Subject: Indoor patrol robot for factory halls

Hello,

We are a small firm that builds service robots for industry. Several plant operators have asked us for an indoor factory patrol robot. It should drive mapped rounds by itself at night and between shifts, and report hot machines, odd noises, smoke, and people where nobody should be. We expect to build 40 a year. It is a middle-priced product: cost matters, but so does a machine that lasts.

It has to take ordinary and thermal pictures, listen, and sample the air. The ordinary camera should sit at least 1.15 m above the floor, to see over guards and benches. It must be able to look behind itself within 2 seconds while the robot keeps its course. The robot may be 1.5 m tall at most, because of conveyors, and may weigh 50 kg at most, so that two people can lift it.

The halls have concrete floors, often dusty, and reach 35 °C. Aisles go down to 0.8 m, and it must turn round in them. There are ramps of 1 in 15, door sills up to 8 mm, and pits without a rail. We need 0.7 m/s on clear stretches and 9 hours on a charge. It drives itself onto our existing dock, which has two sprung contacts 56 mm apart, 110 mm above the floor, giving 29.2 V and 5 A.

People work around it. It must stop for them. Anyone must be able to stop it by hand without stooping, and to push it aside when its battery is flat.

We are a sheet metal and machining shop with two fitters. Steel moulds are out of the question at this volume.

Please tell us plainly where you can't meet something.

Regards

## Design

**What the halls ask of it**

The brief wants a tall sensor post on a base that turns in 0.8 m. Width, height and mass therefore work against each other. I plan on 40 kg. A ramp of 1 in 15 pulls back with 40 × 9.81 × 0.066 = 26 N, and gaining 0.5 m/s² takes another 20 N. The harder cases are a stop on a dusty floor, where I assume a grip of 0.3, and a hand pushing at the head.

**Turning round in an aisle**

A car-like base with a 350 mm wheelbase and 45° of lock sweeps a circle of about 1.4 m. Two driven wheels near one end of a 490 mm base turn it on the spot, but the far corners still sweep over 0.9 m. With the driven wheels at mid-length, the corners of the bumpers lie 178 mm across and 261 mm along, so the circle is about 630 mm. That settles the layout: two driven wheels on a 320 mm track, and a caster near each corner.

**Keeping the driven tyres on the floor**

Six wheels on a rigid frame would leave the driven pair hanging in every hollow. Each driven wheel therefore sits on a milled arm that a coil spring presses down. The spring is set to (78 − 56) × 8.6 = 189 N. It acts 48 mm from the pivot and the wheel 98 mm, which gives 93 N at the tyre. The module's own weight brings that to about 126 N.

The pivot is only 45 mm high. Forward thrust adds 45/98 of itself to the tyre's load, and braking takes the same share away. Polyurethane buffers end the travel both ways.

The casters are 70 mm tall. They hang under bridges welded over holes in the tray, so the tray can lie 29 mm above the floor with the batteries on it.

**Driving and stopping**

With 12 N allowed for rolling, the ramp asks (26 + 20 + 12) × 0.075 / 2 = 2.2 N m a wheel. The 60 W motor with its 25:1 gearbox is rated at 4 N m. At 102 rpm the 150 mm wheel runs at 0.8 m/s.

Each motor has a spring-applied brake, so lost power means a stop. It gives 0.15 × 25 = 3.75 N m, or 50 N at the tyre. From 0.8 m/s, with 125 ms of delay, the robot stops in about 0.23 m on a clean floor and 0.3 m on a dusty one.

Those brakes would also hold a dead robot fast. A pull knob in a hand hold, 0.8 m up in the torso's back, lifts both through cables and needs no power.

**People, edges and the dock**

A laser scanner in the deck trips a stop field that reaches 400 mm beyond the front bumper. Below its beam, pressure-sensitive edges 16 mm deep cover both ends. These, the stop buttons and the release knob's contact all act through a safety relay, not the computer. With one stop button, people on the other side would have to reach round the torso, so there is one on each side. The left one is 0.8 m up. The right one is 0.77 m up, to clear the release knob's barrel and cables, and the leads that rise on that side are led round it.

A sensor in each corner sees a pit's edge 121 mm before a caster gets there. That is enough from 0.35 m/s, where a dusty floor takes about 82 mm. The robot may go faster only while the depth camera sees floor ahead and the map marks neither a ramp nor a pit.

Two plated brass contacts, 40 × 16 mm, meet the dock at its 56 mm pitch and 110 mm height. They stand 12 mm behind the face of the rear edge, which therefore still works as a bumper. Reversing is held to 0.1 m/s, from which it stops in about 11 mm.

**Low weight under a tall post**

The two gear motors reach to 5 mm from the centre line and fill the middle of the base. One large battery would have to sit above them. Two 4.2 kg packs, one ahead of the axle and one behind, stay on the tray.

Above the tray stand four two-part posts of hexagon bar, a 2 mm steel shelf for the electronics and a 5 mm aluminium plate for the column. A telescopic mast would add a drive, and the brief needs only one camera height. The column is a fixed 40 mm aluminium profile with a screw port in each corner, so both ends bolt on without welding. It is little longer than the camera's 1.15 m asks: with 110 mm more, a push of 47 × 1,162 / 1,272 = 43 N at the lens would tip the robot over, where it now takes 47 N. A 50 N push at the lens, 0.72 m above its socket, gives 36 N m and about 6 MPa. The robot tips before the column suffers.

**Looking round without winding up the leads**

A slip ring would allow endless turning, but it puts rubbing contacts into two camera lines. A range of ±175° leaves a 10° gap that the lens's own field covers, so plain leads will do. They run up inside the column and through a hollow spindle, and twist over that whole length. A pin in the hub and one in the plate end the turn before the leads can wind up.

The pan motor gives 0.6 N m at 60 rpm. Gears of 20 and 56 teeth make that about 1.7 N m and 129°/s. The head turns on two 6805 bearings, 72 mm over their outer faces. The thermal camera looks out of the back of the head, so ordinary and thermal pictures of one machine are taken half a turn apart.

**Covers without moulds**

Flat and rolled covers at bumper height are 2 mm aluminium sheet. The large tapered shell, the torso halves and the dome are ABS, vacuum formed over simple tools; that asks for draft and allowance for uneven walls. Smaller shapes with bosses and lips, such as the deck, trims and pods, are printed in nylon powder and need no tool. Brackets are laser cut and bent. Bearing and gear parts are turned, milled or hobbed.

**Power and leads**

Two packs of 12.8 V and 36 Ah hold 922 Wh. With a tenth kept for the way to the dock, 90 W can run for 9.2 hours. The computer and boards share the shelf with a 60 mm fan, and air enters through slits in the skirts. Motor leads hang in a loop at each arm. The lead holes in the shelf and the upper plate have grommets.

**Assembly and service**

Casters and drive modules go on the tray first, then lower posts, batteries, shelf and electronics. Plate and column follow. Skirts slide on from the ends, and the shell and deck come down over the column. Torso, neck and head are last. A rear door opens onto the fuses and motor driver. Changing a battery means taking off the band, skirt and stop at its end, which I accept because the robot charges itself.

**Check against the brief**

- Height: met, 1,240 mm. Camera height: met, 1,162 mm.
- Pictures, sound and air: both cameras, a microphone and a sensor for gas, smoke and humidity are fitted. What they pick up in a noisy hall is to be tested.
- Mapped rounds and reports: scanner, computer and radio router are fitted; the software isn't shown and has still to be worked out.
- Looking behind: met, 1.5 s at 120°/s plus a short ramp.
- Mass: met on the estimate of 40 kg; to be weighed.
- Turning in 0.8 m: met in the model, where the scanner's turning field needs 680 mm; to be worked out again with the wheels further out and the safety scanners' own field.
- Speed: met at 0.8 m/s where the depth camera sees the floor, otherwise 0.35 m/s, as on ramps and near pits.
- Running time: 9.2 hours calculated with new cells; to be tested. Once age takes 1 − 9 / 9.22 = 2.4% of their charge, nine hours are missed, so the packs must grow. Nine hours leave only 922 × 0.9 / 9 − 90 = 2 W for the added scanners and sensors; if they draw more, the packs must grow further.
- Ramps: met by calculation. Downhill on dust, a stop from full speed would take about 0.42 m against a 0.4 m field, so the map marks ramps at 0.35 m/s. From there a stop takes 0.35 × 0.125 + 0.35² / 2 = 0.11 m, against the 0.15 m field that serves under 0.4 m/s.
- Sills of 8 mm: missed on dust from a standing start; to be tested on a clean floor. The front casters need about 93 N, against 164 N of thrust at a grip of 0.5 and 88 N on dust. The tyres themselves need a grip of 0.5 at the sill's edge. Would the buyer fit 120 mm wedges, at 1 in 15, to both sides of each sill?
- Pits: missed for those narrower than the 446 mm between the corner sensors' spots on the floor. Wider ones are met by calculation at 0.35 m/s, which the map asks for near pits. For narrower ones, and near a pit that the map lacks, safety rests on the depth camera. Each end needs two more drop sensors, one in line with each caster; how they can look past the contact edge has to be worked out.
- Stopping for people: missed for a person lying below the scanner's beam, as the edges are 16 mm deep and a stop from 0.8 m/s takes about 0.2 m; otherwise to be tested. The scanner is no certified safety device, and nothing in the stop circuit sees a bench top that overhangs its beam. Its 270° also miss the rear corners as they swing out in a turn. Certified safety scanners must take over, all round and low enough to see a person lying down, and a chest sensor on the relay must see bench tops; both cost room and money.
- Stopping by hand and pushing aside: met in layout, with a stop button on each side of the torso; the pushing force is to be tested.
- Dock: pitch, height and voltage are met. At 5 A, 0.9 × 36 = 32 Ah takes 6.5 hours if the robot draws nothing, but 22 at its average 3.5 A; a sleep state for the dock has to be worked out. Whether its sprung contacts reach the 12 mm past the rear edge is to be tested.
- 35 °C: to be tested. The 12 V converter runs hot at its full 5 A, so its cooling has to be worked out.
- Dust: not kept out, as the air slits have no filter, the tray is open round the wheels and casters, and the boards lie open. The electronics need a closed space with filters, and a fan that can draw through them.
- No steel moulds: met. Price: not costed. Life: not shown; the twisting camera leads above all need an endurance test.

The main weakness is stability. The tyres are sprung, so most of the weight tips over the casters, 128 mm out. A side push of (126 × 160 + 266 × 128) / 1,162 = 47 N at most at the lens tips the robot over, and far less lifts two casters. Among people that is a miss, and the price of a narrow base under a tall head. The wheels must stand as far out on every side as turning in 0.8 m allows, which asks for a new base. Even with wheels 400 mm out, half the aisle, it would tip at 392 × 400 / 1,162 = 135 N, so a person who leans hard on the head can still topple it, and the head needs a printed warning not to lean on it, which isn't in the model yet.

**Too easy to tip, too blind near the floor**

The wheels further out, the safety scanners, the chest sensor, the four added drop sensors, the larger packs, the closed and filtered space for the electronics, the converter's cooling, the sleep state for the dock, the software and the warning on the head have still to be worked out, and the model that follows doesn't have them. They hold up its release. The sill wedges, on which the buyer has to decide, don't.

design.py (build123d, millimetres) builds the pieces and their assembly, and ends with product, the parts list, where each made piece names the folder of its shop programs. Its other words: bodies: what moves as one, the first standing still; joins: how the copies of a body hold; joints: a tree, each at 0 in the pose drawn; holds_by: the pair that keeps a setting, or hand, or load; stops: copies that meet at the end of a range; couples: gears, screws, belts and cables; rolls: how it runs on the floor; springs: their two ends; cables: drawn only; order: each copy with the way it comes from, and how far; show: about six seconds of the product at work; along: threaded on before the wire is fixed; yearly: how many are made in a year; spec: the ratings, loads, sizes and flows of such a product; drives: what moves each axis; tools: tool points with their payload. Part 1 of 4:

FILE: design.py
"""Indoor factory patrol robot: a differential-drive base, a fixed column and a panning sensor head. It faces -y."""
import functools
import math

from build123d import *


# ---------------------------------------------------------------- outside
HEIGHT = 1240
BASE_W, BASE_L, BASE_R = 390, 490, 45
FLOOR_GAP, SEAM_Z, SEAM = 29, 170, 1
SHEET, WALL, BOND = 2, 3, 0.2  # sheet metal, plastic covers, a glue line
BAND_TOP, BAND_END = 71, 188
SKIRT_LIP, SKIRT_LIP_W = 22, 280  # stiffens the end walls
PEG_X, PEG_IN, PEG_D, PEG_L, SHELL_FOOT_W, SHELL_FOOT_H = 60, 14, 6, 5, 30, 14  # the shell's feet in the skirts' lips
EDGE_W, EDGE_H, EDGE_D, EDGE_Z = 356, 20, 16, 37  # contact edge
LAMP_X, LAMP_Z, LAMP_W, LAMP_H = 104, 146, 66, 12
SONAR_X, SONAR_Z, SONAR_D, SONAR_PITCH = 106, 104, 16, 24
RECESS_Z, RECESS_W, RECESS_H = 95, 94, 34
WINDOW_W, WINDOW_H, WINDOW_DROP = 72, 15, 4
SLIT_Y, SLIT_Z, SLIT_PITCH, SLITS = 115, 138, 10, 11
VENT_Z, VENT_D, VENT_PITCH, VENT_COLUMNS, VENT_ROWS = 275, 5, 9, 11, 5
DECK_Z, DECK_GAP = 420, 2  # the gap takes the formed shell's scatter
SHELL_CUT, STRIP_L, STRIP_W = 410, 150, 5  # the shell's upper edge and its foam strips, under the deck's rim
TOP_W, TOP_FRONT, TOP_REAR, TOP_R = 292, -205, 147, 10  # the shell's top
DECK_RIM_Z, APRON_Z, APRON_END, APRON_R = 404, 337, -150, 30
SCANNER_Y, SCANNER_D, SCANNER_TOP_D, SCANNER_TOP = -172, 46, 36, 450
TORSO_W, TORSO_D, TORSO_R, TORSO_DRAFT = 216, 164, 35, 3
TRIM_Z, TORSO_TOP, TRIM_R = 891, 905, 8
PANEL_W, PANEL_T, FLARE_R, FLARE_W = 132, 2, 32, 184
RING_Z, RING_D, RING_BORE = 622, 104, 80
SPEAKER_Z, GRILLE_D, GRILLE_STEP = 486, 2.5, 6.5
MIC_Z, MIC_D, AIR_Z, AIR_D = 810, 14, 866, 50
STOP_Z, STOP_X, STOP_CUP = 798, 83, 78  # the cup leaves 16 for the fingers all round the head
RIGHT_STOP_Z = 768  # clears the release knob's barrel and cables
NECK_W, NECK_D, NECK_R, NECK_WALL, NECK_TOP = 120, 100, 20, 2.5, 1056
SHOULDER = [(8, 120, 100, 20), (17, 117, 98, 24), (26, 106, 94, 32), (34, 92, 90, 42)]  # height, width, depth, corner
COLLAR_D, COLLAR_TOP = 86, 1129
RIM_Z = 1133
DOME = [(138, 0), (124, 31), (103, 60), (80, 81), (54, 96), (0, HEIGHT - RIM_Z)]  # radius, height over the rim
LENS_Z, PORT_D = 1162, 39
PAN_POSE = -7

# ---------------------------------------------------------------- rear wall
HATCH_Z, HATCH_W, HATCH_H, COVER_W, COVER_H = 122, 110, 56, 140, 76
COVER_PITCH = (126, 60)
CONTACT_Z, CONTACT_W, CONTACT_H, CONTACT_T = 110, 40, 16, 3
CONTACT_PITCH, CONTACT_SCREWS, CONTACT_RISE = 56, 24, 1
BLOCK_W, BLOCK_H, BLOCK_T, BLOCK_SCREWS = 102, 28, 8, 16
SLEEVE_D, SLEEVE_BORE, SLEEVE_FLANGE, SLEEVE_FLANGE_T, SLEEVE_PLAY = 6, 3.2, 9, 1.5, 0.1  # longer than the block is thick: contact, sleeve and lug are clamped metal to metal
LUG_T, LUG_L, LUG_BARREL, LOCK_WASHER_T = 0.75, 15, 3.3, 0.8
CUP_X, CUP_Z, CUP_W, CUP_H, CUP_STUDS = 109, 140, 54, 40, 70  # switch and socket lie sunk, so that the contact edge has its travel
SWITCH_SUNK, SOCKET_SUNK = 16, 6
DOORWAY_Z, DOORWAY_W, DOORWAY_H, DOORWAY_R = 287, 212, 140, 5
LINTEL_W, LINTEL_R, LINTEL_H, LINTEL_DEEP = 176, 20, 10, 4  # the cut that squares the doorway's upper edge
DOOR_W, DOOR_H, DOOR_R, DOOR_PITCH, RIVET_NUT_HOLE, RIVET_NUT_HEAD = 228, 198, 12, (160, 178), 7, 1
FORMED_OVER = 0.3  # the shell's formed flanks run this much thick

# ---------------------------------------------------------------- chassis
TRAY_T, TRAY_GAP, FLANGE_H, FLANGE_HOLE_Z = 4, 0.5, 28, 51
SIDE_FLANGE_Y, SIDE_FLANGE_W, END_FLANGE_W = 98, 36, 18
NOTCH_X, NOTCH_L, GEARBOX_NOTCH_X, GEARBOX_NOTCH_L = 126, 150, 84, 36  # wheel, arm and gearbox droop into these until the buffer holds them
BAND_SCREW_X, EDGE_STUD_X, EDGE_STUD_Z, EDGE_LEAD_X = 88, 130, 39, 103
LAMP_STUDS, SONAR_STUDS, BEZEL_STUDS, BEZEL_STUD_RISE = 80, 60, 110, 8
CASTER_X, CASTER_Y, CASTER_HOLE, BRIDGE_W, BRIDGE_L = 128, 175, 104, 62, 114
BRIDGE_LEG, BRIDGE_TAB, TAB_PLAY = 40, 16, 0.4
CASTER_D, CASTER_W, CASTER_H, CASTER_PLATE, CASTER_PITCH, TRAIL = 50, 20, 70, 60, 48, 23
POST, POST_THREAD, POST_STUD = 19, 16, 25  # hexagon bar, tapped M5
POST_PILOT, POST_PILOT_L, POST_HOLE = 8, 1.7, 8.3  # the lower posts' ends locate tray and shelf
FRONT_POST, REAR_POST = (90, -66), (125, 98)
SHELF_Z, SHELF_LIP, SHELF_LIP_W, SHELF_EAR_W = 168, 26, 280, 70
SHELF_FRONT, SHELF_REAR, TONGUE_W, TONGUE_END = -188, 112, 160, 170
SHELF_W, SHELL_TAB_YS, SHELL_TAB_W, SHELL_SCREW_Z = 372, (-108, 60), 24, 186
SKIRT_SCREW_Y, SKIRT_SCREW_Z = 25, 151
PLATE_T, PLATE_W, PLATE_FRONT, PLATE_REAR, PLATE_R = 5, 270, -193, 136, 36
OPENING_W, OPENING_L, OPENING_R, DECK_SCREWS, DECK_BOSS, DECK_BOSS_L, POD_NOTCH = 176, 110, 12, 132, 10, 3.5, 64
RISER_X, GROMMET_HOLE, GROMMET_BORE, COLUMN_GROMMET_HOLE, COLUMN_GROMMET_BORE = 70, 25, 19, 18, 14
RELEASE_Y, SHELF_GROMMET_X, SHELF_GROMMET_HOLE, SHELF_GROMMET_BORE = -34, 24, 12, 8  # the release cables' way
BATTERY_W, BATTERY_L, BATTERY_H, BATTERY_Y = 150, 172, 124, 121  # one each side of the axle; 24 cells 32700, 461 Wh in 3.2 litres
BATTERY_WELL, BATTERY_PLUG_H = (100, 20, 40), 8  # the sockets lie in a step of the outer end
BATTERY_LIP, BATTERY_FOOT, BATTERY_STOP_SCREWS, HANDLE_W, HANDLE_OUT, HANDLE_Z = 14, 20, 124, 104, 28, 27
STRAP_Y, STRAP_W, STRAP_T, STRAP_SCREWS, STRAP_L, PAD_T = 127, 20, 3, 180, 194, 3
DROP_D, DROP_L, DROP_OUT, DROP_RISE, DROP_TILT = 12, 20, 27, 11, 60  # the lens, from the centre of a corner and over the tray; degrees from plumb
DROP_SCREWS, DROP_SCREW_OUT, DROP_NOTCH, DROP_NOTCH_H = 32, 28, 16, 15  # tray and band are notched for the beam
SCANNER_Z, SCANNER_BOX, SCANNER_SCREWS, CRADLE_W, CRADLE_SCREWS = 376, 50, 32, 36, 86

# ---------------------------------------------------------------- drive module
WHEEL_D, WHEEL_W, TRACK, TREAD, CROWN = 150, 40, 320, 7, 1
PIVOT_Y, PIVOT_Z, SWING = -98, 45, 5.9  # the pivot lies low, so that the tyre's thrust lifts the body little
SPRING_X, SPRING_Y, SEAT_Z = 114, -50, 53
ARM_X, ARM_T, ARM_D, BOSS_D, BOSS_L, SEAT_W, SEAT_T, SEAT_HOLE = 136, 8, 62, 22, 34, 26, 10, 12.5
PIVOT_D, PIVOT_L, BUSH_D, BUSH_L, BUSH_FLANGE = 10, 50, 12, 10, 1  # ISO 7379 shoulder screw
CLEVIS_W, CLEVIS_CHEEK, CLEVIS_WEB, CLEVIS_R, CLEVIS_PITCH = 36, 14, 5, 4, 24
DOWEL_PRESS, DOWEL_SLIP = 3.98, 4.05
GEARBOX_D, GEARBOX_L, GEARBOX_PILOT, GEARBOX_PCD, GEAR_RATIO = 60, 42, 40, 52, 25  # 60 mm planetary flange
AXLE_D, AXLE_L, AXLE_COLLAR, AXLE_COLLAR_L, AXLE_THREAD = 14, 35, 17, 5, 12  # the gearbox's own shaft carries the wheel
MOTOR_D, MOTOR_L, BRAKE_D, BRAKE_L, ENCODER_D, ENCODER_L = 57, 44, 52, 25, 40, 12
LEVER_LEAN, LEVER_R, LEVER_REACH, LEVER_L, LEVER_W = 28, 22, 20, 20, 6  # the brake's hand release: degrees from its plug; its pivot from the axis and from the brake's end
KEY, KEY_L, KEY_DEEP, KEY_AT = 5, 25, 3, 20  # DIN 6885
HUB_RIM, HUB_WEB, HUB_BOSS, HUB_L, HUB_HOLE, HUB_HOLE_R = 6, 10, 32, 31, 20, 40
ROD_D, ROD_L, ROD_THREAD, ROD_TAP, ROD_CHAMFER = 8, 110, 30, 11, 0.8
SPRING_D, SPRING_WIRE, SPRING_COILS, SPRING_FREE, SPRING_L = 25, 3, 9, 78, 56  # 189 N: 126 on each tyre, so that it grips under the brake and the casters stay down
CAP_D, CAP_T, BUFFER_D, BUFFER_BORE, BUFFER_L = 26, 4, 17, 7.5, 11  # buffers of 90 Shore A, which the arm squeezes over the last of its swing

# ---------------------------------------------------------------- electronics on the shelf
COMPUTER_AT, COMPUTER_SIZE, COMPUTER_PITCH = (-100, -131), (140, 94, 52), (152, 88)
RAIL_AT, RAIL_L, RAIL_SCREWS, RAIL_W, RAIL_H = (-72, 27), 108, 96, 35, 7.5  # IEC 60715 top hat rail
FUSE_Y, CONTACTOR_Y, RELAY_Y = -18, 10, 52
DRIVER_Y, DRIVER_PITCH, DRIVER_H = 130, (138, 56), 34
IMU_SCREWS = 44
AMPLIFIER_AT, AMPLIFIER_SIZE, AMPLIFIER_SCREWS = (12, 58), (36, 40, 18), 48
FAN_X, FAN_S, FAN_T, FAN_PITCH, FAN_BORE, FAN_FOOT = -150, 60, 15, 50, 57, 28
BOARD_T, BOARD_W, BOARD_L, BOARD_PITCH, STANDOFF_L = 1.6, 120, 80, (110, 70), 8
CONTROL_AT, POWER_AT = (105, -125), (105, 25)
CONTROL_PLUGS = {"left lamp": (-42, -33), "right lamp": (-31, -33), "front left sonar": (-17, -33), "front right sonar": (-1, -33), "front left drop": (14, -33), "ring": (26, -33), "fan": (37, -33),
                 "supply": (-38, 33), "rear left sonar": (-22, 33), "rear right sonar": (-6, 33), "rear left drop": (9, 33), "home": (22, 33), "air": (37, 33),
                 "computer": (-53, 22), "driver": (-53, 10), "battery": (-53, -1), "relay": (-53, -18), "sense": (-2, -22), "rear right drop": (53, 20), "pan": (53, 0), "front right drop": (53, -20)}
POWER_PLUGS = {"battery": (-45, 21), "drives": (-45, -3), "charge": (-20, 30), "socket": (0, 30), "sense": (24, 33), "pack": (40, 18), "relay": (-36, -32), "driver": (-48, -20),
               "control": (-22, -32), "amplifier": (10, -34), "computer": (22, -32), "router": (38, -32)}
LAMP_BOARD_W, LAMP_BOARD_H, LAMP_STAND = 88, 18, 6
RING_BOARD_D, RING_BOARD_BORE, RING_SCREW_R, RING_STAND, RING_PLUG = 116, 60, 53, 9, (0, -37)

# ---------------------------------------------------------------- column and head
COLUMN, COLUMN_WALL, COLUMN_R, COLUMN_PORTS, COLUMN_THREAD = 40, 4, 4, 29, 22
FOOT_W, FOOT_T, FOOT_BOSS, FOOT_H, FOOT_SOCKET, FOOT_PITCH, FOOT_BORE, FOOT_R = 100, 12, 60, 24, 10, 80, 26, 10
BRACKET_ZS, BRACKET_H, BRACKET_REACH, BRACKET_PITCH, SHELL_SCREW_X = (700, 865), 30, 52, 16, 42
PANEL_SCREW_X, PANEL_BOSS_D, PANEL_BOSS_L = 58, 8, 10
STOP_SCREWS, POD_SCREWS, POD_EAR, SPEAKER_BOX, SPEAKER_POD_L, SPEAKER_PITCH = 88, 74, 4, 60, 54, 42
GRIP_W, GRIP_H, GRIP_R, GRIP_DEEP, GRIP_LIP, GRIP_PITCH = 128, 76, 12, 28, 12, 68  # a hand hold in the torso's back, with the brakes' release and the reset button
KNOB_D, KNOB_H, KNOB_RISE, KNOB_STEM, KNOB_DEEP, KNOB_TRAVEL = 26, 8, 24, 8, 40, 8
ROUTER_Z, ROUTER_SCREWS, TRIM_SCREW_Z, TRIM_HOLE_X = 540, 116, 926, 40
PAN_Z, PAN_PLATE_T, PAN_FLOOR, PAN_SOCKET, CAP_SCREWS = 1050, 12, 4, 2, (90, 64)
PAN_RANGE, PAN_STOP_R, PAN_STOP_L, PAN_PIN_D, PAN_PIN_L, PAN_PIN_Z = 175, 40, 30, 7, 26, 1077  # a pin in the hub meets one in the plate
PAN_PIN_HOLE, PAN_PIN_PRESS, PAN_PIN_NOSE, PAN_PIN_NOSE_L = 6, 0.03, 3, 5.5
MODULE, GEAR_TEETH, PINION_TEETH, GEAR_W, BACKLASH = 1, 56, 20, 7, 0.08
PINION_HUB, PINION_HUB_L, PINION_W = 14, 8, 9
PAN_MOTOR_D, PAN_MOTOR_L, PAN_BOSS, PAN_PCD, PAN_SHAFT = 28, 83, 16, 22, 6
SPINDLE_D, SPINDLE_BORE, SPINDLE_FOOT, SPINDLE_COLLAR, LINER_BORE = 25, 18, 24, 28.5, 14
PAN_BEARING, PAN_BEARING_W, SPACER_PLAY = 37, 7, 0.2  # 6805
PAN_HUB_Z, PAN_HUB_D, PAN_HUB_LIP, PAN_FLANGE, PAN_FLANGE_T, HEAD_PCD, HOME_R = 1064, 46, 34, 70, 8, 60, 23.5
MAGNET_D, MAGNET_T = 3, 2
HEAD_DOWEL_ANGLES = (0, 190)  # uneven, so that the head fits one way only
HEAD_Z, HEAD_PLATE_T, HEAD_PLATE_D, HEAD_PLATE_BORE = 1136, 3, 256, 34.5
LEAD_LOOP_Z = 1181  # where the camera leads turn down to their clips
UNDER_Z, UNDER_SCREW_R, DOME_SCREW_R, DOME_BOSS = 1124, 70, 110, 16
DOME_RING_ZS, DOME_KEY, DOME_KEY_Z = (1174, 1198), 10, 1139
BARREL_D, BARREL_BORE, BARREL_BACK, BARREL_LEDGE, BARREL_SCREWS, CAMERA_SCREWS = 44, 36, 82, 100, 34, 37

# ---------------------------------------------------------------- sizes that follow
CLEAR = {3: 3.4, 4: 4.5, 5: 5.5, 6: 6.6, 8: 9}  # ISO 273 clearance holes
CLINCH = {3: 4.2, 4: 5.4}  # holes for self-clinching nuts and standoffs
SINK = {3: 6.72, 5: 11.2}  # ISO 10642 heads
COUNTERBORE, COUNTERBORE_DEEP = 11, 7  # for M6 cap screws
PITCH = {3: 0.5, 4: 0.7, 5: 0.8, 6: 1, 8: 1.25}
PILOT, LEAD_IN = 2.3, 0.5  # a hole for 2.9 thread-forming screws; the chamfer of seats
TRAY_TOP, AXLE_Z = FLOOR_GAP + TRAY_T, WHEEL_D / 2
INNER_W, INNER_L = BASE_W - 2 * SHEET, BASE_L - 2 * SHEET
SHELL_Z, SHELL_TOP = SEAM_Z + SEAM, DECK_Z - WALL - DECK_GAP
PLATE_TOP = DECK_Z - WALL - DECK_BOSS_L
PLATE_Z = PLATE_TOP - PLATE_T
POST_L, LOWER_POST_L = PLATE_Z - SHELF_Z, SHELF_Z - SHEET - TRAY_TOP
COLUMN_Z = PLATE_TOP + FOOT_H - FOOT_SOCKET
COLUMN_L = PAN_Z + PAN_SOCKET - COLUMN_Z
TORSO_Z = DECK_Z + SEAM / 2
TORSO_L = TRIM_Z - SEAM / 2 - TORSO_Z
TORSO_IN = TORSO_D / 2 - WALL
PANEL_BACK = TORSO_D / 2 + BOND
CAP_Z = NECK_TOP + SEAM / 2
PAN_TOP = PAN_Z + PAN_PLATE_T
PAN_CENTRES, PAN_RATIO = MODULE * (GEAR_TEETH + PINION_TEETH) / 2, GEAR_TEETH / PINION_TEETH
PAN_HUB_L, SPINDLE_STEP = HEAD_Z - PAN_HUB_Z, PAN_HUB_Z - PAN_TOP
PAN_SPACER_L = PAN_HUB_L - 2 * PAN_BEARING_W
CLEVIS_GAP = BOSS_L + 2 * BUSH_FLANGE + 0.2
CLEVIS_L, CLEVIS_H, CLEVIS_X = CLEVIS_CHEEK + PIVOT_L, 2 * (PIVOT_Z - TRAY_TOP), ARM_X + BUSH_FLANGE + 0.1 + CLEVIS_CHEEK
GEARBOX_X, HUB_X = ARM_X - ARM_T, (TRACK - WHEEL_W) / 2
SPRING_Z, BUFFER_GAP = SEAT_Z + SEAT_T / 2, SEAT_Z - SEAT_T / 2 - TRAY_TOP - BUFFER_L
CAP_GUIDE = SPRING_L - BUFFER_GAP - BUFFER_L
BATTERY_STOP_Y = BATTERY_Y + (BATTERY_L + 1) / 2
BATTERY_TOP = TRAY_TOP + SHEET + BATTERY_H
BOARD_Z = SHELF_Z + STANDOFF_L
POSTS = [(side * x, y) for x, y in (FRONT_POST, REAR_POST) for side in (-1, 1)]
LEVER_Y = (LEVER_R + LEVER_L) * math.sin(math.radians(LEVER_LEAN))
SHELF_GROMMETS = [(side * SHELF_GROMMET_X, side * LEVER_Y) for side in (1, -1)]  # each release cable crosses to the other side
PLATE_GROMMETS = [(0, 0), (RISER_X, RELEASE_Y)]
SHELL_H = SHELL_TOP - SHELL_Z
SIDE_SLOPE, FRONT_SLOPE, REAR_SLOPE = (BASE_W - TOP_W) / 2 / SHELL_H, (TOP_FRONT + BASE_L / 2) / SHELL_H, (BASE_L / 2 - TOP_REAR) / SHELL_H
UP, DOWN = (Align.CENTER, Align.CENTER, Align.MIN), (Align.CENTER, Align.CENTER, Align.MAX)


def grid(dx, dy, x=0, y=0):
    """The corners of a rectangle about x, y; two points if it has no width or no length."""
    return sorted({(x + i * dx / 2, y + j * dy / 2) for i in (-1, 1) for j in (-1, 1)})


def circle_of(r, count, start=0):
    return [(r * math.cos(math.radians(start + 360 * k / count)), r * math.sin(math.radians(start + 360 * k / count))) for k in range(count)]


def strip(path, t, r):
    """The section of a sheet t thick along its middle line, bent to the inner radius r."""
    points = [Vector(p) for p in path]
    ways = [(b - a).normalized() for a, b in zip(points, points[1:])]
    left = [Vector(-w.Y, w.X) for w in ways]
    mitres = [left[0], *((a + b) / (1 + a.dot(b)) for a, b in zip(left, left[1:])), left[-1]]
    with BuildSketch() as section:
        Polygon(*[p + m * t / 2 for p, m in zip(points, mitres)], *[p - m * t / 2 for p, m in zip(points, mitres)][::-1], align=None)
        for p, m, a, b in zip(points[1:], mitres[1:], ways, ways[1:]):
            for side in (1, -1):
                fillet(section.vertices().sort_by_distance(p + m * side * t / 2)[0], r if side * a.cross(b).Z > 0 else r + t)
    return section.sketch


def turned(*profile):
    """Half the section of a round piece, from (diameter, z) points."""
    with BuildSketch(Plane.XZ) as section:
        Polygon(*[(d / 2, z) for d, z in profile], align=None)
    return section.sketch


def rounded(w, l, r, z=0, y=0):
    with BuildSketch(Plane((0, y, z))) as outline:
        RectangleRounded(w, l, r)
    return outline.sketch


def blind_thread(d, depth):
    """A tapped hole down from z = 0, drilled three pitches deeper."""
    return turned((0, 0), (d, 0), (d, -depth), (d - PITCH[d], -depth), (d - PITCH[d], -depth - 3 * PITCH[d]), (0, -depth - 3 * PITCH[d]))


def tapped(d, depth):
    with BuildPart() as hole:
        revolve(blind_thread(d, depth), Axis.Z)
    return hole.part


def rims(builder, d):
    """The circular edges of that diameter."""
    return builder.edges().filter_by(GeomType.CIRCLE).filter_by(lambda edge: abs(2 * edge.radius - d) < 0.01 and edge.is_closed)


def involute_teeth(teeth):
    """A spur gear's outline, 20 degrees, with a tooth on +x."""
    pitch_r = MODULE * teeth / 2
    base, root, tip = pitch_r * math.cos(math.radians(20)), pitch_r - 1.25 * MODULE, pitch_r + MODULE
    roll = lambda r: math.sqrt(max(r * r / base**2 - 1, 0)) - math.acos(min(base / r, 1))
    half = lambda r: (math.pi * MODULE / 2 - BACKLASH) / (2 * pitch_r) + roll(pitch_r) - roll(r)
    at = lambda r, a: (r * math.cos(a), r * math.sin(a))
    with BuildSketch() as gear:
        with BuildLine():
            for k in range(teeth):
                a, b = 2 * math.pi * k / teeth, 2 * math.pi * (k + 1) / teeth
                for side in (-1, 1):
                    ThreePointArc(*[at(r, a + side * half(r)) for r in (root, pitch_r, tip)])
                Line(at(tip, a - half(tip)), at(tip, a + half(tip)))
                Line(at(root, a + half(root)), at(root, b - half(root)))
        make_face()
    return gear.sketch


# ================================================================ chassis
CASTERS = grid(2 * CASTER_X, 2 * CASTER_Y)
CORNERS = [Pos(x, y) * Rot(0, 0, math.degrees(math.atan2(y / abs(y), x / abs(x)))) for x, y in grid(BASE_W - 2 * BASE_R, BASE_L - 2 * BASE_R)]  # x runs out along the diagonal
DROP_HOLES = [tuple((corner * Pos(p)).position)[:2] for corner in CORNERS for p in grid(0, DROP_SCREWS, DROP_SCREW_OUT)]
BATTERY_STOP_HOLES = grid(BATTERY_STOP_SCREWS, 2 * (BATTERY_STOP_Y + 0.6 * BATTERY_FOOT))
STRAP_HOLES = grid(STRAP_SCREWS, 2 * STRAP_Y)
CLEVIS_SCREWS = [(CLEVIS_PITCH / 2, CLEVIS_CHEEK / 2), (-CLEVIS_PITCH / 2, CLEVIS_L - CLEVIS_CHEEK / 2)]  # behind the pivot, along it
CLEVIS_DOWELS = [(-x, z) for x, z in CLEVIS_SCREWS]


def clevis_holes(places):
    return [(side * (CLEVIS_X - z), PIVOT_Y + x) for side in (-1, 1) for x, z in places]


def make_chassis_tray():
    t = TRAY_T
    with BuildPart() as tray:
        with BuildSketch():
            RectangleRounded(INNER_W - 2 * TRAY_GAP, INNER_L - 2 * TRAY_GAP, BASE_R - SHEET - TRAY_GAP)  # backs the bands and skirts
            with Locations(*grid(2 * BAND_SCREW_X, INNER_L)):  # bend reliefs
                Rectangle(END_FLANGE_W + 2 * t, 6 * t, mode=Mode.SUBTRACT)
            with Locations(*grid(INNER_W, 2 * SIDE_FLANGE_Y)):
                Rectangle(6 * t, SIDE_FLANGE_W + 2 * t, mode=Mode.SUBTRACT)
            for x, length in ((NOTCH_X, NOTCH_L), (GEARBOX_NOTCH_X, GEARBOX_NOTCH_L)):
                with Locations(*grid(2 * x + BASE_W, 0)):
                    RectangleRounded(BASE_W, length, 6, mode=Mode.SUBTRACT)
            with Locations(*CASTERS):
                Circle(CASTER_HOLE / 2, mode=Mode.SUBTRACT)
                Rectangle(BRIDGE_TAB + TAB_PLAY, BRIDGE_L + TAB_PLAY, mode=Mode.SUBTRACT)  # notches for the bridge's tabs
            with Locations(*[corner * Pos(DROP_SCREW_OUT + BASE_R / 2, 0) for corner in CORNERS]):  # the drop sensors look through these
                RectangleRounded(BASE_R, DROP_NOTCH, 2, mode=Mode.SUBTRACT)
        extrude(amount=t)
        for side in (-1, 1):
            x, y = side * (INNER_W - t) / 2, side * (INNER_L - t) / 2
            for at in (-SIDE_FLANGE_Y, SIDE_FLANGE_Y):
                extrude(Plane.XZ.offset(at) * strip([(x - side * 4 * t, t / 2), (x, t / 2), (x, FLANGE_H)], t, t), SIDE_FLANGE_W / 2, both=True)
            for at in (-BAND_SCREW_X, BAND_SCREW_X):  # a battery slides out between them
                extrude(Plane.YZ.offset(at) * strip([(y - side * 4 * t, t / 2), (y, t / 2), (y, FLANGE_H)], t, t), END_FLANGE_W / 2, both=True)
        for d, places in ((CLEAR[5], grid(2 * SPRING_X, 0, 0, SPRING_Y)), (POST_HOLE, POSTS), (CLEAR[6], clevis_holes(CLEVIS_SCREWS)), (DOWEL_SLIP, clevis_holes(CLEVIS_DOWELS)),
                          (4, STRAP_HOLES + BATTERY_STOP_HOLES), (3, DROP_HOLES)):
            with Locations(*places):
                Hole(d / 2)
        with BuildSketch(Plane.YZ):  # skirt screws
            with Locations(*grid(2 * SIDE_FLANGE_Y, 0, 0, FLANGE_HOLE_Z - FLOOR_GAP)):
                Circle(2)
        extrude(amount=BASE_W, both=True, mode=Mode.SUBTRACT)
        with BuildSketch(Plane.XZ):  # band screws
            with Locations(*grid(2 * BAND_SCREW_X, 0, 0, FLANGE_HOLE_Z - FLOOR_GAP)):
                Circle(2)
        extrude(amount=BASE_L, both=True, mode=Mode.SUBTRACT)
    return tray.part


def make_caster_bridge():
    y, z = (BRIDGE_L - TRAY_T) / 2, CASTER_H - TRAY_TOP + TRAY_T / 2
    with BuildPart() as bridge:
        extrude(Plane.YZ * strip([(-y, 0), (-y, z), (y, z), (y, 0)], TRAY_T, TRAY_T), BRIDGE_LEG / 2, both=True)
        extrude(rounded(BRIDGE_W, BRIDGE_W, 5, z), TRAY_T / 2, both=True)
        with GridLocations(0, 2 * y, 1, 2):  # tabs, welded from below
            Box(BRIDGE_TAB, TRAY_T, TRAY_T - 1, align=DOWN)
        with Locations(*grid(CASTER_PITCH, CASTER_PITCH)):
            Hole(CLEAR[6] / 2)
    return bridge.part


DROP_LENS = Location((DROP_OUT, 0, DROP_RISE), (0, -DROP_TILT, 0))  # z runs back along the sensor


def make_drop_mount():
    """Its origin lies on the tray, at the centre of a corner."""
    sleeve, back = DROP_D + 4, DROP_OUT - 5
    with BuildPart() as mount:
        with BuildSketch():
            with Locations((back, 0)):
                RectangleRounded(DROP_SCREW_OUT + 4.5 - back, DROP_SCREWS + 9, 4, align=(Align.MIN, Align.CENTER))
            with Locations((DROP_OUT + 1, 0)):
                Rectangle(BASE_R, DROP_NOTCH, align=(Align.MIN, Align.CENTER), mode=Mode.SUBTRACT)
        extrude(amount=WALL)
        with Locations((back, 0)):
            Box(DROP_OUT + 1 - back, sleeve + 2, DROP_RISE, align=(Align.MIN, Align.CENTER, Align.MIN))
        with Locations(DROP_LENS * Pos(0, 0, -2)):
            Cylinder(sleeve / 2, DROP_L - 4, align=UP)
            Cylinder(DROP_D / 2 - 1.5, 2 * DROP_L, mode=Mode.SUBTRACT)
        with Locations(DROP_LENS):
            Cylinder(DROP_D / 2 + 0.15, DROP_L, align=UP, mode=Mode.SUBTRACT)
        with Locations(*grid(0, DROP_SCREWS, DROP_SCREW_OUT)):
            Hole(CLEAR[3] / 2)
    return mount.part


def pillar(length, pilot=0):
    """Hexagon bar, alike at both ends; length lies between its shoulders."""
    with BuildPart() as bar:
        if pilot:
            with Locations((0, 0, length / 2)):
                Cylinder(POST_PILOT / 2, length + 2 * pilot)
            chamfer(rims(bar, POST_PILOT), LEAD_IN)
        extrude(hexagon(POST), length)
        with Locations(Pos(0, 0, length + pilot), Location((0, 0, -pilot), (180, 0, 0))):
            add(tapped(5, POST_THREAD), mode=Mode.SUBTRACT)
    return bar.part


def make_lower_post():
    """The shelf lies on its shoulder."""
    return pillar(LOWER_POST_L, POST_PILOT_L)


def make_post():
    """Screws down on the lower post's stud, and clamps the shelf."""
    return pillar(POST_L)


def flank(side, y, z, inset=0):
    """A plane in the shell's side wall at that height, looking out."""
    return Plane((side * (BASE_W / 2 - SIDE_SLOPE * (z - SHELL_Z) - inset * math.hypot(1, SIDE_SLOPE)), y, z), (0, 1, 0), (side, 0, SIDE_SLOPE))


SHELL_FIXINGS = [flank(side, y, SHELL_SCREW_Z) for side in (-1, 1) for y in SHELL_TAB_YS]


def make_shelf():
    t, x = SHEET, (INNER_W - SHEET) / 2
    low, high = -t / 2, SHELL_SCREW_Z + 8 - SHELF_Z
    foot, tip = [flank(1, 0, SHELF_Z + z, WALL + t / 2).origin.X for z in (low, high)]
    with BuildPart() as shelf:
        for width, end in ((SHELF_W, SHELF_REAR), (TONGUE_W, TONGUE_END)):  # the tongue carries the motor driver, behind the door
            extrude(rounded(width, end - SHELF_FRONT - 2 * t, 10, 0, (SHELF_FRONT + end) / 2 + t), -t)
        extrude(Plane.YZ * strip([(SHELF_FRONT + t / 2, SHELF_LIP - t), (SHELF_FRONT + t / 2, -t / 2), (0, -t / 2)], t, t), SHELF_LIP_W / 2, both=True)
        extrude(Plane.XZ * strip([(-x, -SHELF_LIP), (-x, -t / 2), (x, -t / 2), (x, -SHELF_LIP)], t, t), SHELF_EAR_W / 2, both=True)
        for y in SHELL_TAB_YS:  # the shell seats on these tabs
            extrude(Plane.XZ.offset(-y) * strip([(-tip, high), (-foot, low), (foot, low), (tip, high)], t, t), SHELL_TAB_W / 2, both=True)
        with Locations(*[Pos(0, 0, -SHELF_Z) * place.location for place in SHELL_FIXINGS]):
            Hole(CLINCH[4] / 2, WALL + 2 * t)
        for d, places in ((CLINCH[4], SHELF_M4), (CLINCH[3], SHELF_M3), (SHELF_GROMMET_HOLE, SHELF_GROMMETS), (POST_HOLE, POSTS)):
            with Locations(*places):
                Hole(d / 2)
        with BuildSketch(Plane.YZ):
            with Locations(*grid(2 * SKIRT_SCREW_Y, 0, 0, SKIRT_SCREW_Z - SHELF_Z)):
                Circle(CLINCH[4] / 2)
        extrude(amount=BASE_W, both=True, mode=Mode.SUBTRACT)
    return shelf.part


FAN_FOOT_SCREWS = grid(0, 40, FAN_X - 16, 0)
STANDOFFS = grid(*BOARD_PITCH, *CONTROL_AT) + grid(*BOARD_PITCH, *POWER_AT)
DRIVER_HOLES = grid(*DRIVER_PITCH, 0, DRIVER_Y)
SHELF_M4 = grid(*COMPUTER_PITCH, *COMPUTER_AT) + grid(0, RAIL_SCREWS, *RAIL_AT) + FAN_FOOT_SCREWS + DRIVER_HOLES
AMPLIFIER_HOLES = grid(AMPLIFIER_SCREWS, 0, *AMPLIFIER_AT)
SHELF_M3 = STANDOFFS + grid(0, IMU_SCREWS) + AMPLIFIER_HOLES
FOOT_DOWELS = grid(0, FOOT_PITCH)


def make_upper_plate():
    with BuildPart() as plate:
        extrude(rounded(PLATE_W, PLATE_REAR - PLATE_FRONT, PLATE_R, 0, (PLATE_FRONT + PLATE_REAR) / 2), PLATE_T)
        extrude(rounded(SCANNER_BOX + 4, 2 * SCANNER_BOX + 4, 5, 0, SCANNER_Y - SCANNER_BOX / 2), PLATE_T, mode=Mode.SUBTRACT)
        for d, places in ((COLUMN_GROMMET_HOLE, PLATE_GROMMETS), (GROMMET_HOLE, [(RISER_X, 0)]), (CLEAR[8], grid(FOOT_PITCH, FOOT_PITCH)), (DOWEL_SLIP, FOOT_DOWELS),
                          (4, grid(DECK_SCREWS, DECK_SCREWS) + grid(CRADLE_SCREWS, 0, 0, SCANNER_Y))):
            with Locations(*places):
                Hole(d / 2)
        with Locations(*[(x, y, PLATE_T) for x, y in POSTS]):
            CounterSinkHole(CLEAR[5] / 2, SINK[5] / 2, counter_sink_angle=90)
    return plate.part


def make_scanner_cradle():
    t = SHEET
    x, foot, z = SCANNER_BOX / 2 + 4, CRADLE_SCREWS / 2 + 8, SCANNER_Z - PLATE_Z - t / 2
    with BuildPart() as cradle:
        extrude(Plane.XZ * strip([(-foot, -t / 2), (-x, -t / 2), (-x, z), (x, z), (x, -t / 2), (foot, -t / 2)], t, t), CRADLE_W / 2, both=True)
        with Locations(*grid(CRADLE_SCREWS, 0)):
            Hole(CLEAR[4] / 2)
        with Locations(*grid(SCANNER_SCREWS, 0)):
            Hole(CLEAR[3] / 2)
    return cradle.part


def make_fan_bracket():
    t, z = SHEET, VENT_Z - SHELF_Z
    with BuildPart() as bracket:
        extrude(Plane.XZ * strip([(-FAN_FOOT, t / 2), (-t / 2, t / 2), (-t / 2, z + FAN_S / 2 + 4)], t, t), FAN_S / 2 + 4, both=True)
        with Locations(*[(x - FAN_X, y) for x, y in FAN_FOOT_SCREWS]):
            Hole(CLEAR[4] / 2)
        with BuildSketch(Plane((0, 0, z), (0, 1, 0), (1, 0, 0))):
            Circle(FAN_BORE / 2)
            with GridLocations(FAN_PITCH, FAN_PITCH, 2, 2):
                Circle(CLINCH[4] / 2)
        extrude(amount=-t, mode=Mode.SUBTRACT)
    return bracket.part


def make_battery_tray():
    t, y = SHEET, (BATTERY_L + SHEET + 1) / 2
    with BuildPart() as tray:
        extrude(Plane.YZ * strip([(-y, BATTERY_LIP), (-y, t / 2), (BATTERY_L / 2 - t, t / 2)], t, t), BATTERY_W / 2 - 6, both=True)
        extrude(rounded(STRAP_L, STRAP_W, 3, 0, STRAP_Y - BATTERY_Y), t)
        with Locations(*grid(STRAP_SCREWS, 0, 0, STRAP_Y - BATTERY_Y)):
            Hole(CLEAR[4] / 2)
    return tray.part


def make_battery_stop():
    """Closes the tray's open end."""
    t = SHEET
    with BuildPart() as stop:
        extrude(Plane.YZ * strip([(t / 2, BATTERY_LIP + t), (t / 2, t / 2), (BATTERY_FOOT, t / 2)], t, t), BATTERY_W / 2 - 6, both=True)
        with Locations(*[(x, y - BATTERY_STOP_Y) for x, y in BATTERY_STOP_HOLES if y > 0]):
            Hole(CLEAR[4] / 2)
    return stop.part


def make_battery_strap():
    t = STRAP_T
    x, z = (BATTERY_W + t + 1) / 2, BATTERY_H + 0.7 * PAD_T + t / 2
    with BuildPart() as strap:
        extrude(Plane.XZ * strip([(-STRAP_L / 2, t / 2), (-x, t / 2), (-x, z), (x, z), (x, t / 2), (STRAP_L / 2, t / 2)], t, t), STRAP_W / 2, both=True)
        with Locations(*grid(STRAP_SCREWS, 0)):
            Hole(CLEAR[4] / 2)
    return strap.part


def make_battery_pad():
    with BuildPart() as pad:
        extrude(rounded(BATTERY_W - 12, STRAP_W - 2, 2), PAD_T)
    return pad.part


# ================================================================ drive module: z runs along the axle
def clevis_outline(r=CLEVIS_R):
    """Seen from above: two cheeks and the web before the boss."""
    with BuildSketch() as outline:
        Rectangle(CLEVIS_W, CLEVIS_L, align=(Align.CENTER, Align.MIN))
        with Locations((CLEVIS_WEB - CLEVIS_W / 2, CLEVIS_CHEEK)):
            RectangleRounded(2 * CLEVIS_W, CLEVIS_GAP, r, align=Align.MIN, mode=Mode.SUBTRACT)
    return outline.sketch


def make_clevis():
    """Its origin lies on the pivot, in the outer cheek's back. Turned over, it serves the other side."""
    with BuildPart() as clevis:
        extrude(Plane.XZ * clevis_outline(), CLEVIS_H / 2, both=True)
        Hole(4)
        with Locations((0, 0, CLEVIS_L)):
            CounterSinkHole(PIVOT_D / 2, PIVOT_D / 2 + LEAD_IN, CLEVIS_L / 2, 90)
        for d, places in ((6, CLEVIS_SCREWS), (DOWEL_PRESS, CLEVIS_DOWELS)):
            with Locations(Plane.XZ), Locations(*places):
                Hole(d / 2)
    return clevis.part


ARM_PIVOT, ARM_SEAT = (PIVOT_Y, PIVOT_Z - AXLE_Z), (SPRING_Y, SEAT_Z - AXLE_Z)


def arm_outline():
    pivot = Vector(ARM_PIVOT)
    lean = math.degrees(math.acos((ARM_D - BOSS_D) / 2 / pivot.length))
    upper, lower = [pivot.normalized().rotate(Axis.Z, way * lean) for way in (-1, 1)]
    with BuildSketch() as outline:
        Polygon(pivot + lower * BOSS_D / 2, lower * ARM_D / 2, upper * ARM_D / 2, pivot + upper * BOSS_D / 2, align=None)
        Circle(ARM_D / 2)
        with Locations(pivot):
            Circle(BOSS_D / 2)
    return outline.sketch


def make_swing_arm():
    """The left one. z runs inward from its outer face."""
    with BuildPart() as arm:
        extrude(arm_outline(), ARM_T)
        with Locations(ARM_PIVOT):
            Cylinder(BOSS_D / 2, BOSS_L, align=UP)
            Hole(BUSH_D / 2)
        with Locations(ARM_SEAT):
            Box(SEAT_W, SEAT_T, BOSS_L, align=UP)
        with Locations(Location((*ARM_SEAT, ARM_X - SPRING_X), (90, 0, 0))):
            Hole(SEAT_HOLE / 2)
        Hole(GEARBOX_PILOT / 2)
        with PolarLocations(GEARBOX_PCD / 2, 4, 45):
            Hole(CLEAR[5] / 2)
        chamfer(rims(arm, BUSH_D) + rims(arm, GEARBOX_PILOT), LEAD_IN)
    return arm.part


def make_right_swing_arm():
    with BuildPart() as arm:
        add(make_swing_arm())
        mirror(about=Plane.XZ, mode=Mode.REPLACE)
    return arm.part


def tube(d, bore, length):
    with BuildPart() as ring:
        Cylinder(d / 2, length, align=UP)
        Hole(bore / 2)
    return ring.part


def make_guide_rod():
    with BuildPart() as rod:
        Cylinder(ROD_D / 2, ROD_L, align=UP)
        chamfer(rod.edges().sort_by(Axis.Z)[-1], ROD_CHAMFER)
        add(tapped(5, ROD_TAP), rotation=(180, 0, 0), mode=Mode.SUBTRACT)
    return rod.part


def make_spring():
    """The envelope of the coil, at its fitted length."""
    return tube(SPRING_D, SPRING_D - 2 * SPRING_WIRE, SPRING_L)


CAP_OUTSIDE = [(BUFFER_D - 2, -CAP_GUIDE), (BUFFER_D, 1 - CAP_GUIDE), (BUFFER_D, 0), (CAP_D, 0), (CAP_D, CAP_T)]
CAP_BORE = ROD_D + 0.2


def make_spring_cap():
    with BuildPart() as cap:
        revolve(turned(*CAP_OUTSIDE, (CAP_BORE, CAP_T), (CAP_BORE, -CAP_GUIDE)), Axis.Z)
    return cap.part


def make_buffer():
    return tube(BUFFER_D, BUFFER_BORE, BUFFER_L)


# ================================================================ base covers
def wrap(start):
    """The sheet that runs round the front of the base, from y = -start on both sides."""
    x, y = (BASE_W - SHEET) / 2, (SHEET - BASE_L) / 2
    return strip([(-x, -start), (-x, y), (x, y), (x, -start)], SHEET, BASE_R - SHEET)


SONAR_HOLES = [p for side in (-1, 1) for p in grid(SONAR_PITCH, 0, side * SONAR_X, SONAR_Z)]
SONAR_STUD_HOLES = [p for side in (-1, 1) for p in grid(SONAR_STUDS, 0, side * SONAR_X, SONAR_Z)]
LAMP_STUD_HOLES = [p for side in (-1, 1) for p in grid(LAMP_STUDS, 0, side * LAMP_X, LAMP_Z)]
BEZEL_STUD_HOLES = grid(BEZEL_STUDS, 0, 0, RECESS_Z + BEZEL_STUD_RISE)
BAND_HOLES = grid(2 * BAND_SCREW_X, 0, 0, FLANGE_HOLE_Z)
CUP_STUD_HOLES = [p for side in (-1, 1) for p in grid(CUP_STUDS, 0, side * CUP_X, CUP_Z)]
PEGS = grid(2 * PEG_X, BASE_L - 2 * PEG_IN)
WALL_FACE = Plane((0, 0, -FLOOR_GAP), (1, 0, 0), (0, -1, 0))


@functools.cache
def skirt_half():
    y, top = (SHEET - BASE_L) / 2, SEAM_Z - FLOOR_GAP
    with BuildPart() as skirt:
        extrude(wrap(SEAM / 2), top)
        with Locations((0, y, top)):  # bend reliefs
            Box(SKIRT_LIP_W + 2 * SHEET, 2 * SHEET, 2.5 * SHEET, align=DOWN, mode=Mode.SUBTRACT)
        extrude(Plane.YZ * strip([(y, top - 4 * SHEET), (y, top - SHEET / 2), (SKIRT_LIP - BASE_L / 2, top - SHEET / 2)], SHEET, SHEET), SKIRT_LIP_W / 2, both=True)
        with Locations(*[(x, y, top) for x, y in PEGS if y < 0]):
            Hole(PEG_D / 2 + 0.2, 2 * SHEET)
        with Locations((0, SEAM - BAND_END, 0)):  # room for the band
            Box(BASE_L, BASE_L, BAND_TOP + SEAM - FLOOR_GAP, align=(Align.CENTER, Align.MAX, Align.MIN), mode=Mode.SUBTRACT)
        with BuildSketch(Plane((0, 0, -FLOOR_GAP), (0, 1, 0), (1, 0, 0))):
            with Locations((-SIDE_FLANGE_Y, FLANGE_HOLE_Z)):
                Circle(CLEAR[4] / 2)
            with Locations((-SKIRT_SCREW_Y, SKIRT_SCREW_Z)):  # a size larger, for the scatter of the tray's and the shelf's bends
                Circle(CLEAR[5] / 2)
            with Locations((-SLIT_Y, SLIT_Z)), GridLocations(SLIT_PITCH, 0, SLITS, 1):  # air inlet
                SlotOverall(12, 3, rotation=90)
        extrude(amount=BASE_W, both=True, mode=Mode.SUBTRACT)
        with BuildSketch(WALL_FACE):
            with Locations(*SONAR_HOLES):
                Circle(SONAR_D / 2 + 0.25)
            with Locations(*SONAR_STUD_HOLES):
                Circle(1.5)
        extrude(amount=BASE_L, mode=Mode.SUBTRACT)
    return skirt.part


def make_front_skirt():
    with BuildPart() as skirt:
        add(skirt_half())
        with BuildSketch(WALL_FACE):
            with Locations(*grid(2 * LAMP_X, 0, 0, LAMP_Z)):
                RectangleRounded(LAMP_W, LAMP_H, 3)
            with Locations((0, RECESS_Z)):
                RectangleRounded(RECESS_W, RECESS_H, 10)
            with Locations(*LAMP_STUD_HOLES, *BEZEL_STUD_HOLES):
                Circle(1.5)
        extrude(amount=BASE_L, mode=Mode.SUBTRACT)
    return skirt.part


def make_rear_skirt():
    with BuildPart() as skirt:
        add(skirt_half())
        with BuildSketch(WALL_FACE):
            with Locations((0, HATCH_Z)):
                RectangleRounded(HATCH_W, HATCH_H, 6)
                with GridLocations(*COVER_PITCH, 2, 2):
                    Circle(CLINCH[4] / 2)
            with Locations(*grid(2 * CUP_X, 0, 0, CUP_Z)):
                RectangleRounded(CUP_W, CUP_H, 6)
            with Locations(*CUP_STUD_HOLES):
                Circle(1.5)
        extrude(amount=BASE_L, mode=Mode.SUBTRACT)
    return skirt.part


def cup(sunk, d):
    """z = 0 on the skirt's inner face."""
    with BuildPart() as body:
        extrude(rounded(CUP_W + 5, CUP_H + 5, 8.5), SHEET - sunk - WALL)
        extrude(rounded(CUP_STUDS + 10, 16, 4), -WALL)
        extrude(rounded(CUP_W, CUP_H, 6), SHEET - sunk, mode=Mode.SUBTRACT)
        with Locations(*grid(CUP_STUDS, 0)):
            Hole(CLEAR[3] / 2)
        Hole(d / 2)
    return body.part


def make_switch_cup():
    return cup(SWITCH_SUNK, 22.3)


def make_socket_cup():
    return cup(SOCKET_SUNK, 16.3)


def drop_notch():
    return rounded(DROP_NOTCH, 2 * DROP_NOTCH_H, 4)


def make_band():
    with BuildPart() as band:
        extrude(wrap(BAND_END), BAND_TOP - FLOOR_GAP)
        with BuildSketch(WALL_FACE):
            for d, places in ((CLEAR[4], BAND_HOLES + grid(2 * EDGE_STUD_X, 0, 0, EDGE_STUD_Z)), (7, [(EDGE_LEAD_X, EDGE_STUD_Z)])):
                with Locations(*places):
                    Circle(d / 2)
        extrude(amount=BASE_L, mode=Mode.SUBTRACT)
        for corner in CORNERS[::2]:  # the drop sensors look out through these
            extrude(corner * (Plane.YZ * drop_notch()), 2 * BASE_R, mode=Mode.SUBTRACT)
    return band.part


def make_service_cover():
    with BuildPart() as cover:
        with BuildSketch():
            RectangleRounded(COVER_W, COVER_H, 7)
            with GridLocations(*COVER_PITCH, 2, 2):
                Circle(CLEAR[4] / 2, mode=Mode.SUBTRACT)
            with Locations((0, CONTACT_Z - HATCH_Z)):
                with GridLocations(CONTACT_PITCH, 0, 2, 1):
                    RectangleRounded(CONTACT_W + 4.6, CONTACT_H + 4.6, 4, mode=Mode.SUBTRACT)
                with GridLocations(0, BLOCK_SCREWS, 1, 2):
                    Circle(CLEAR[3] / 2, mode=Mode.SUBTRACT)
        extrude(amount=SHEET)
    return cover.part


CONTACT_HOLES = [p for x, _ in grid(CONTACT_PITCH, 0) for p in grid(CONTACT_SCREWS, 0, x)]


def make_contact_block():
    with BuildPart() as block:
        extrude(rounded(BLOCK_W, BLOCK_H, 4), -BLOCK_T)
        with BuildSketch():
            with GridLocations(CONTACT_PITCH, 0, 2, 1):
                RectangleRounded(CONTACT_W + 4, CONTACT_H + 4, 4)
        extrude(amount=CONTACT_RISE)
        with Locations(*CONTACT_HOLES):
            Hole(SLEEVE_D / 2 + 0.15)
        with GridLocations(0, BLOCK_SCREWS, 1, 2):
            Hole(PILOT / 2)
    return block.part


def make_charging_contact():
    with BuildPart() as contact:
        extrude(rounded(CONTACT_W, CONTACT_H, 3), -CONTACT_T)
        with GridLocations(CONTACT_SCREWS, 0, 2, 1):
            CounterSinkHole(CLEAR[3] / 2, SINK[3] / 2, counter_sink_angle=90)
    return contact.part


SLEEVE_L = CONTACT_RISE + BLOCK_T + SLEEVE_PLAY
SLEEVE_END = SLEEVE_L + SLEEVE_FLANGE_T
SLEEVE_OUTSIDE = [(SLEEVE_D - 0.6, 0), (SLEEVE_D, 0.3), (SLEEVE_D, SLEEVE_L), (SLEEVE_FLANGE, SLEEVE_L), (SLEEVE_FLANGE, SLEEVE_END)]


def make_contact_sleeve():
    """z runs in from the contact's back. It carries the current and the screw's force; the block only lies captive under its flange."""
    with BuildPart() as sleeve:
        revolve(turned(*SLEEVE_OUTSIDE, (SLEEVE_BORE, SLEEVE_END), (SLEEVE_BORE, 0)), Axis.Z)
    return sleeve.part

LENS_FACE, LENS_FLANGE, LENS_POCKET = (LAMP_W - 0.5, LAMP_H - 0.5, 2.8), (LAMP_BOARD_W, LAMP_BOARD_H, 3), (LAMP_W + 4, LAMP_H + 2, 3)
LENS_RISE, LENS_ROOM = SHEET + 0.5, 3


def make_lamp_lens():
    with BuildPart() as lens:
        extrude(rounded(*LENS_FACE), LENS_RISE)
        extrude(rounded(*LENS_FLANGE), -LAMP_STAND)
        extrude(rounded(*LENS_POCKET, -LAMP_STAND), LENS_ROOM, mode=Mode.SUBTRACT)  # room for the LEDs
        with GridLocations(LAMP_STUDS, 0, 2, 1):
            Hole(CLEAR[3] / 2)
    return lens.part


def make_lamp_board():
    with BuildPart() as board:
        extrude(rounded(LAMP_BOARD_W, LAMP_BOARD_H, 3), BOARD_T)
        with GridLocations(LAMP_STUDS, 0, 2, 1):
            Hole(1.6)
    return board.part


BEZEL_BACK, DEPTH_CAMERA, DEPTH_SCREWS = 8, 25, 45


def make_camera_bezel():
    low, floor = -RECESS_H / 2 - WALL, -WINDOW_DROP - DEPTH_CAMERA / 2
    with BuildPart() as bezel:
        extrude(rounded(RECESS_W - 0.6, RECESS_H - 0.6, 9.7), SHEET)
        extrude(rounded(BEZEL_STUDS + 12, -2 * low, 4), -WALL)
        extrude(rounded(RECESS_W + 2, -2 * low, 4), -BEZEL_BACK)
        with Locations((0, low, 0)):  # the camera's floor
            Box(RECESS_W - 20, floor - low, BEZEL_BACK + DEPTH_CAMERA, align=(Align.CENTER, Align.MIN, Align.MAX))
        loft([rounded(RECESS_W - 4, RECESS_H - 4, 8, SHEET), rounded(WINDOW_W + 4, WINDOW_H + 4, 7, -4, -WINDOW_DROP)], mode=Mode.SUBTRACT)
        extrude(rounded(WINDOW_W + 0.5, WINDOW_H + 0.5, 6.2, -4, -WINDOW_DROP), -SHEET, mode=Mode.SUBTRACT)
        extrude(rounded(WINDOW_W - 4, WINDOW_H - 4, 4, 0, -WINDOW_DROP), -BEZEL_BACK, mode=Mode.SUBTRACT)
        with Locations(*grid(BEZEL_STUDS, 0, 0, BEZEL_STUD_RISE)):
            Hole(CLEAR[3] / 2)
        with Locations(*[Location((x, low, -BEZEL_BACK - DEPTH_CAMERA / 2), (90, 0, 0)) for x, _ in grid(DEPTH_SCREWS, 0)]):
            Hole(CLEAR[3] / 2, 5)
    return bezel.part


def make_sensor_window():
    """Black to the eye, clear to the depth camera's infrared."""
    with BuildPart() as window:
        extrude(rounded(WINDOW_W, WINDOW_H, 6), SHEET)
    return window.part


def base_taper(grow, low, high):
    """The tapered body over the skirt, grown all round; z = 0 at the shell's rim."""
    def level(z):
        half = BASE_W / 2 - SIDE_SLOPE * z + grow * math.hypot(1, SIDE_SLOPE)
        front = -BASE_L / 2 + FRONT_SLOPE * z - grow * math.hypot(1, FRONT_SLOPE)
        rear = BASE_L / 2 - REAR_SLOPE * z + grow * math.hypot(1, REAR_SLOPE)
        return rounded(2 * half, rear - front, BASE_R + grow, z, (front + rear) / 2)

    with BuildPart() as taper:
        loft([level(low), level(high)], ruled=True)
    return taper.part


def base_skin(grow, low=0):
    with BuildPart() as skin:
        add(base_taper(grow, low, SHELL_H + grow))
        fillet(skin.edges().group_by(Axis.Z)[-1], TOP_R + grow)
    return skin.part


def end_face(end, z):
    """A plane in the shell's front or rear wall at that height, looking out."""
    slope = FRONT_SLOPE if end < 0 else REAR_SLOPE
    return Plane((0, end * (BASE_L / 2 - slope * (z - SHELL_Z)), z), (-end, 0, 0), (0, end, slope))


ON_SHELL = Pos(0, 0, -SHELL_Z)
VENT_FACES = [Plane(ON_SHELL * flank(side, 0, VENT_Z).location) for side in (-1, 1)]
SHELL_HOLES = [Plane(ON_SHELL * place.location) for place in SHELL_FIXINGS]
VENTS = [(VENT_PITCH * (i - VENT_COLUMNS // 2), VENT_PITCH * (j - VENT_ROWS // 2)) for i in range(VENT_COLUMNS) for j in range(VENT_ROWS) if abs(i - VENT_COLUMNS // 2) + abs(j - VENT_ROWS // 2) < 6]
SCANNER_HOLE = SCANNER_D + 2
DOOR_FACE = Plane(ON_SHELL * end_face(1, DOORWAY_Z).location)
SILL_Z, LINTEL_Z = DOORWAY_Z - SHELL_Z - DOORWAY_H / 2, DOORWAY_Z - SHELL_Z + DOORWAY_H / 2
LINTEL_Y = BASE_L / 2 - REAR_SLOPE * LINTEL_Z


def make_base_shell():
    """Open at the top, where the deck closes it."""
    with BuildPart() as shell:
        add(base_taper(0, 0, SHELL_CUT - SHELL_Z))
        add(base_taper(-WALL, -1, SHELL_H), mode=Mode.SUBTRACT)
        with BuildSketch(*SHELL_HOLES):
            Circle(CLEAR[5] / 2)
        extrude(amount=2 * WALL, both=True, mode=Mode.SUBTRACT)
        with BuildSketch(*VENT_FACES):
            with Locations(*VENTS):
                Circle(VENT_D / 2)
        extrude(amount=2 * WALL, both=True, mode=Mode.SUBTRACT)
        extrude(rounded(DOORWAY_W, DOORWAY_W, DOORWAY_R, SILL_Z, LINTEL_Y + DOORWAY_W / 2), SHELL_H, mode=Mode.SUBTRACT)  # way in to fuses, boards and motor driver
        with BuildSketch(Plane((0, LINTEL_Y - LINTEL_DEEP + LINTEL_R, LINTEL_Z))):
            SlotCenterToCenter(LINTEL_W, 2 * LINTEL_R)
        extrude(amount=-LINTEL_H, mode=Mode.SUBTRACT)
        with BuildSketch(DOOR_FACE):
            with GridLocations(*DOOR_PITCH, 2, 2):
                Circle(RIVET_NUT_HOLE / 2)
        extrude(amount=2 * WALL, both=True, mode=Mode.SUBTRACT)
    return shell.part


def make_shell_foot():
    """One end leans like the shell's front wall, the other like its rear wall."""
    front, rear = [[end * (PEG_IN - slope * (z - SEAM) - (WALL + BOND / 2) * math.hypot(1, slope)) for z in (0, SHELL_FOOT_H)] for end, slope in ((-1, FRONT_SLOPE), (1, REAR_SLOPE))]
    with BuildPart() as foot:
        with BuildSketch(Plane.YZ):
            Polygon((front[0], 0), (rear[0], 0), (rear[1], SHELL_FOOT_H), (front[1], SHELL_FOOT_H), align=None)
        extrude(amount=SHELL_FOOT_W / 2, both=True)
        Cylinder(PEG_D / 2, PEG_L, align=DOWN)
        chamfer(foot.edges().sort_by(Axis.Z)[0], 1.5)
    return foot.part


def make_shell_strip():
    """Squeezed by a third under the deck's rim."""
    with BuildPart() as foam:
        Box(STRIP_L, STRIP_W, PAD_T, align=UP)
    return foam.part


def make_access_door():
    with BuildPart() as door:
        extrude(rounded(DOOR_W, DOOR_H, DOOR_R), SHEET)
        with GridLocations(*DOOR_PITCH, 2, 2):
            Hole(CLEAR[5] / 2)
    return door.part


def torso_outline(grow, z=0, relief=0):
    """Two halves that lean in from their seam by the draft."""
    lean = math.radians(TORSO_DRAFT)
    x, y = TORSO_W / 2 + grow / math.cos(lean), TORSO_D / 2 + grow
    tip = x - y * math.tan(lean)
    with BuildSketch(Plane.XY.offset(z)) as outline:
        Polygon((x, 0), (tip, y), (-tip, y), (-x, 0), (-tip, -y), (tip, -y), align=None)
        fillet([v for v in outline.vertices() if abs(v.Y) > 1], TORSO_R + grow - relief)
    return outline.sketch
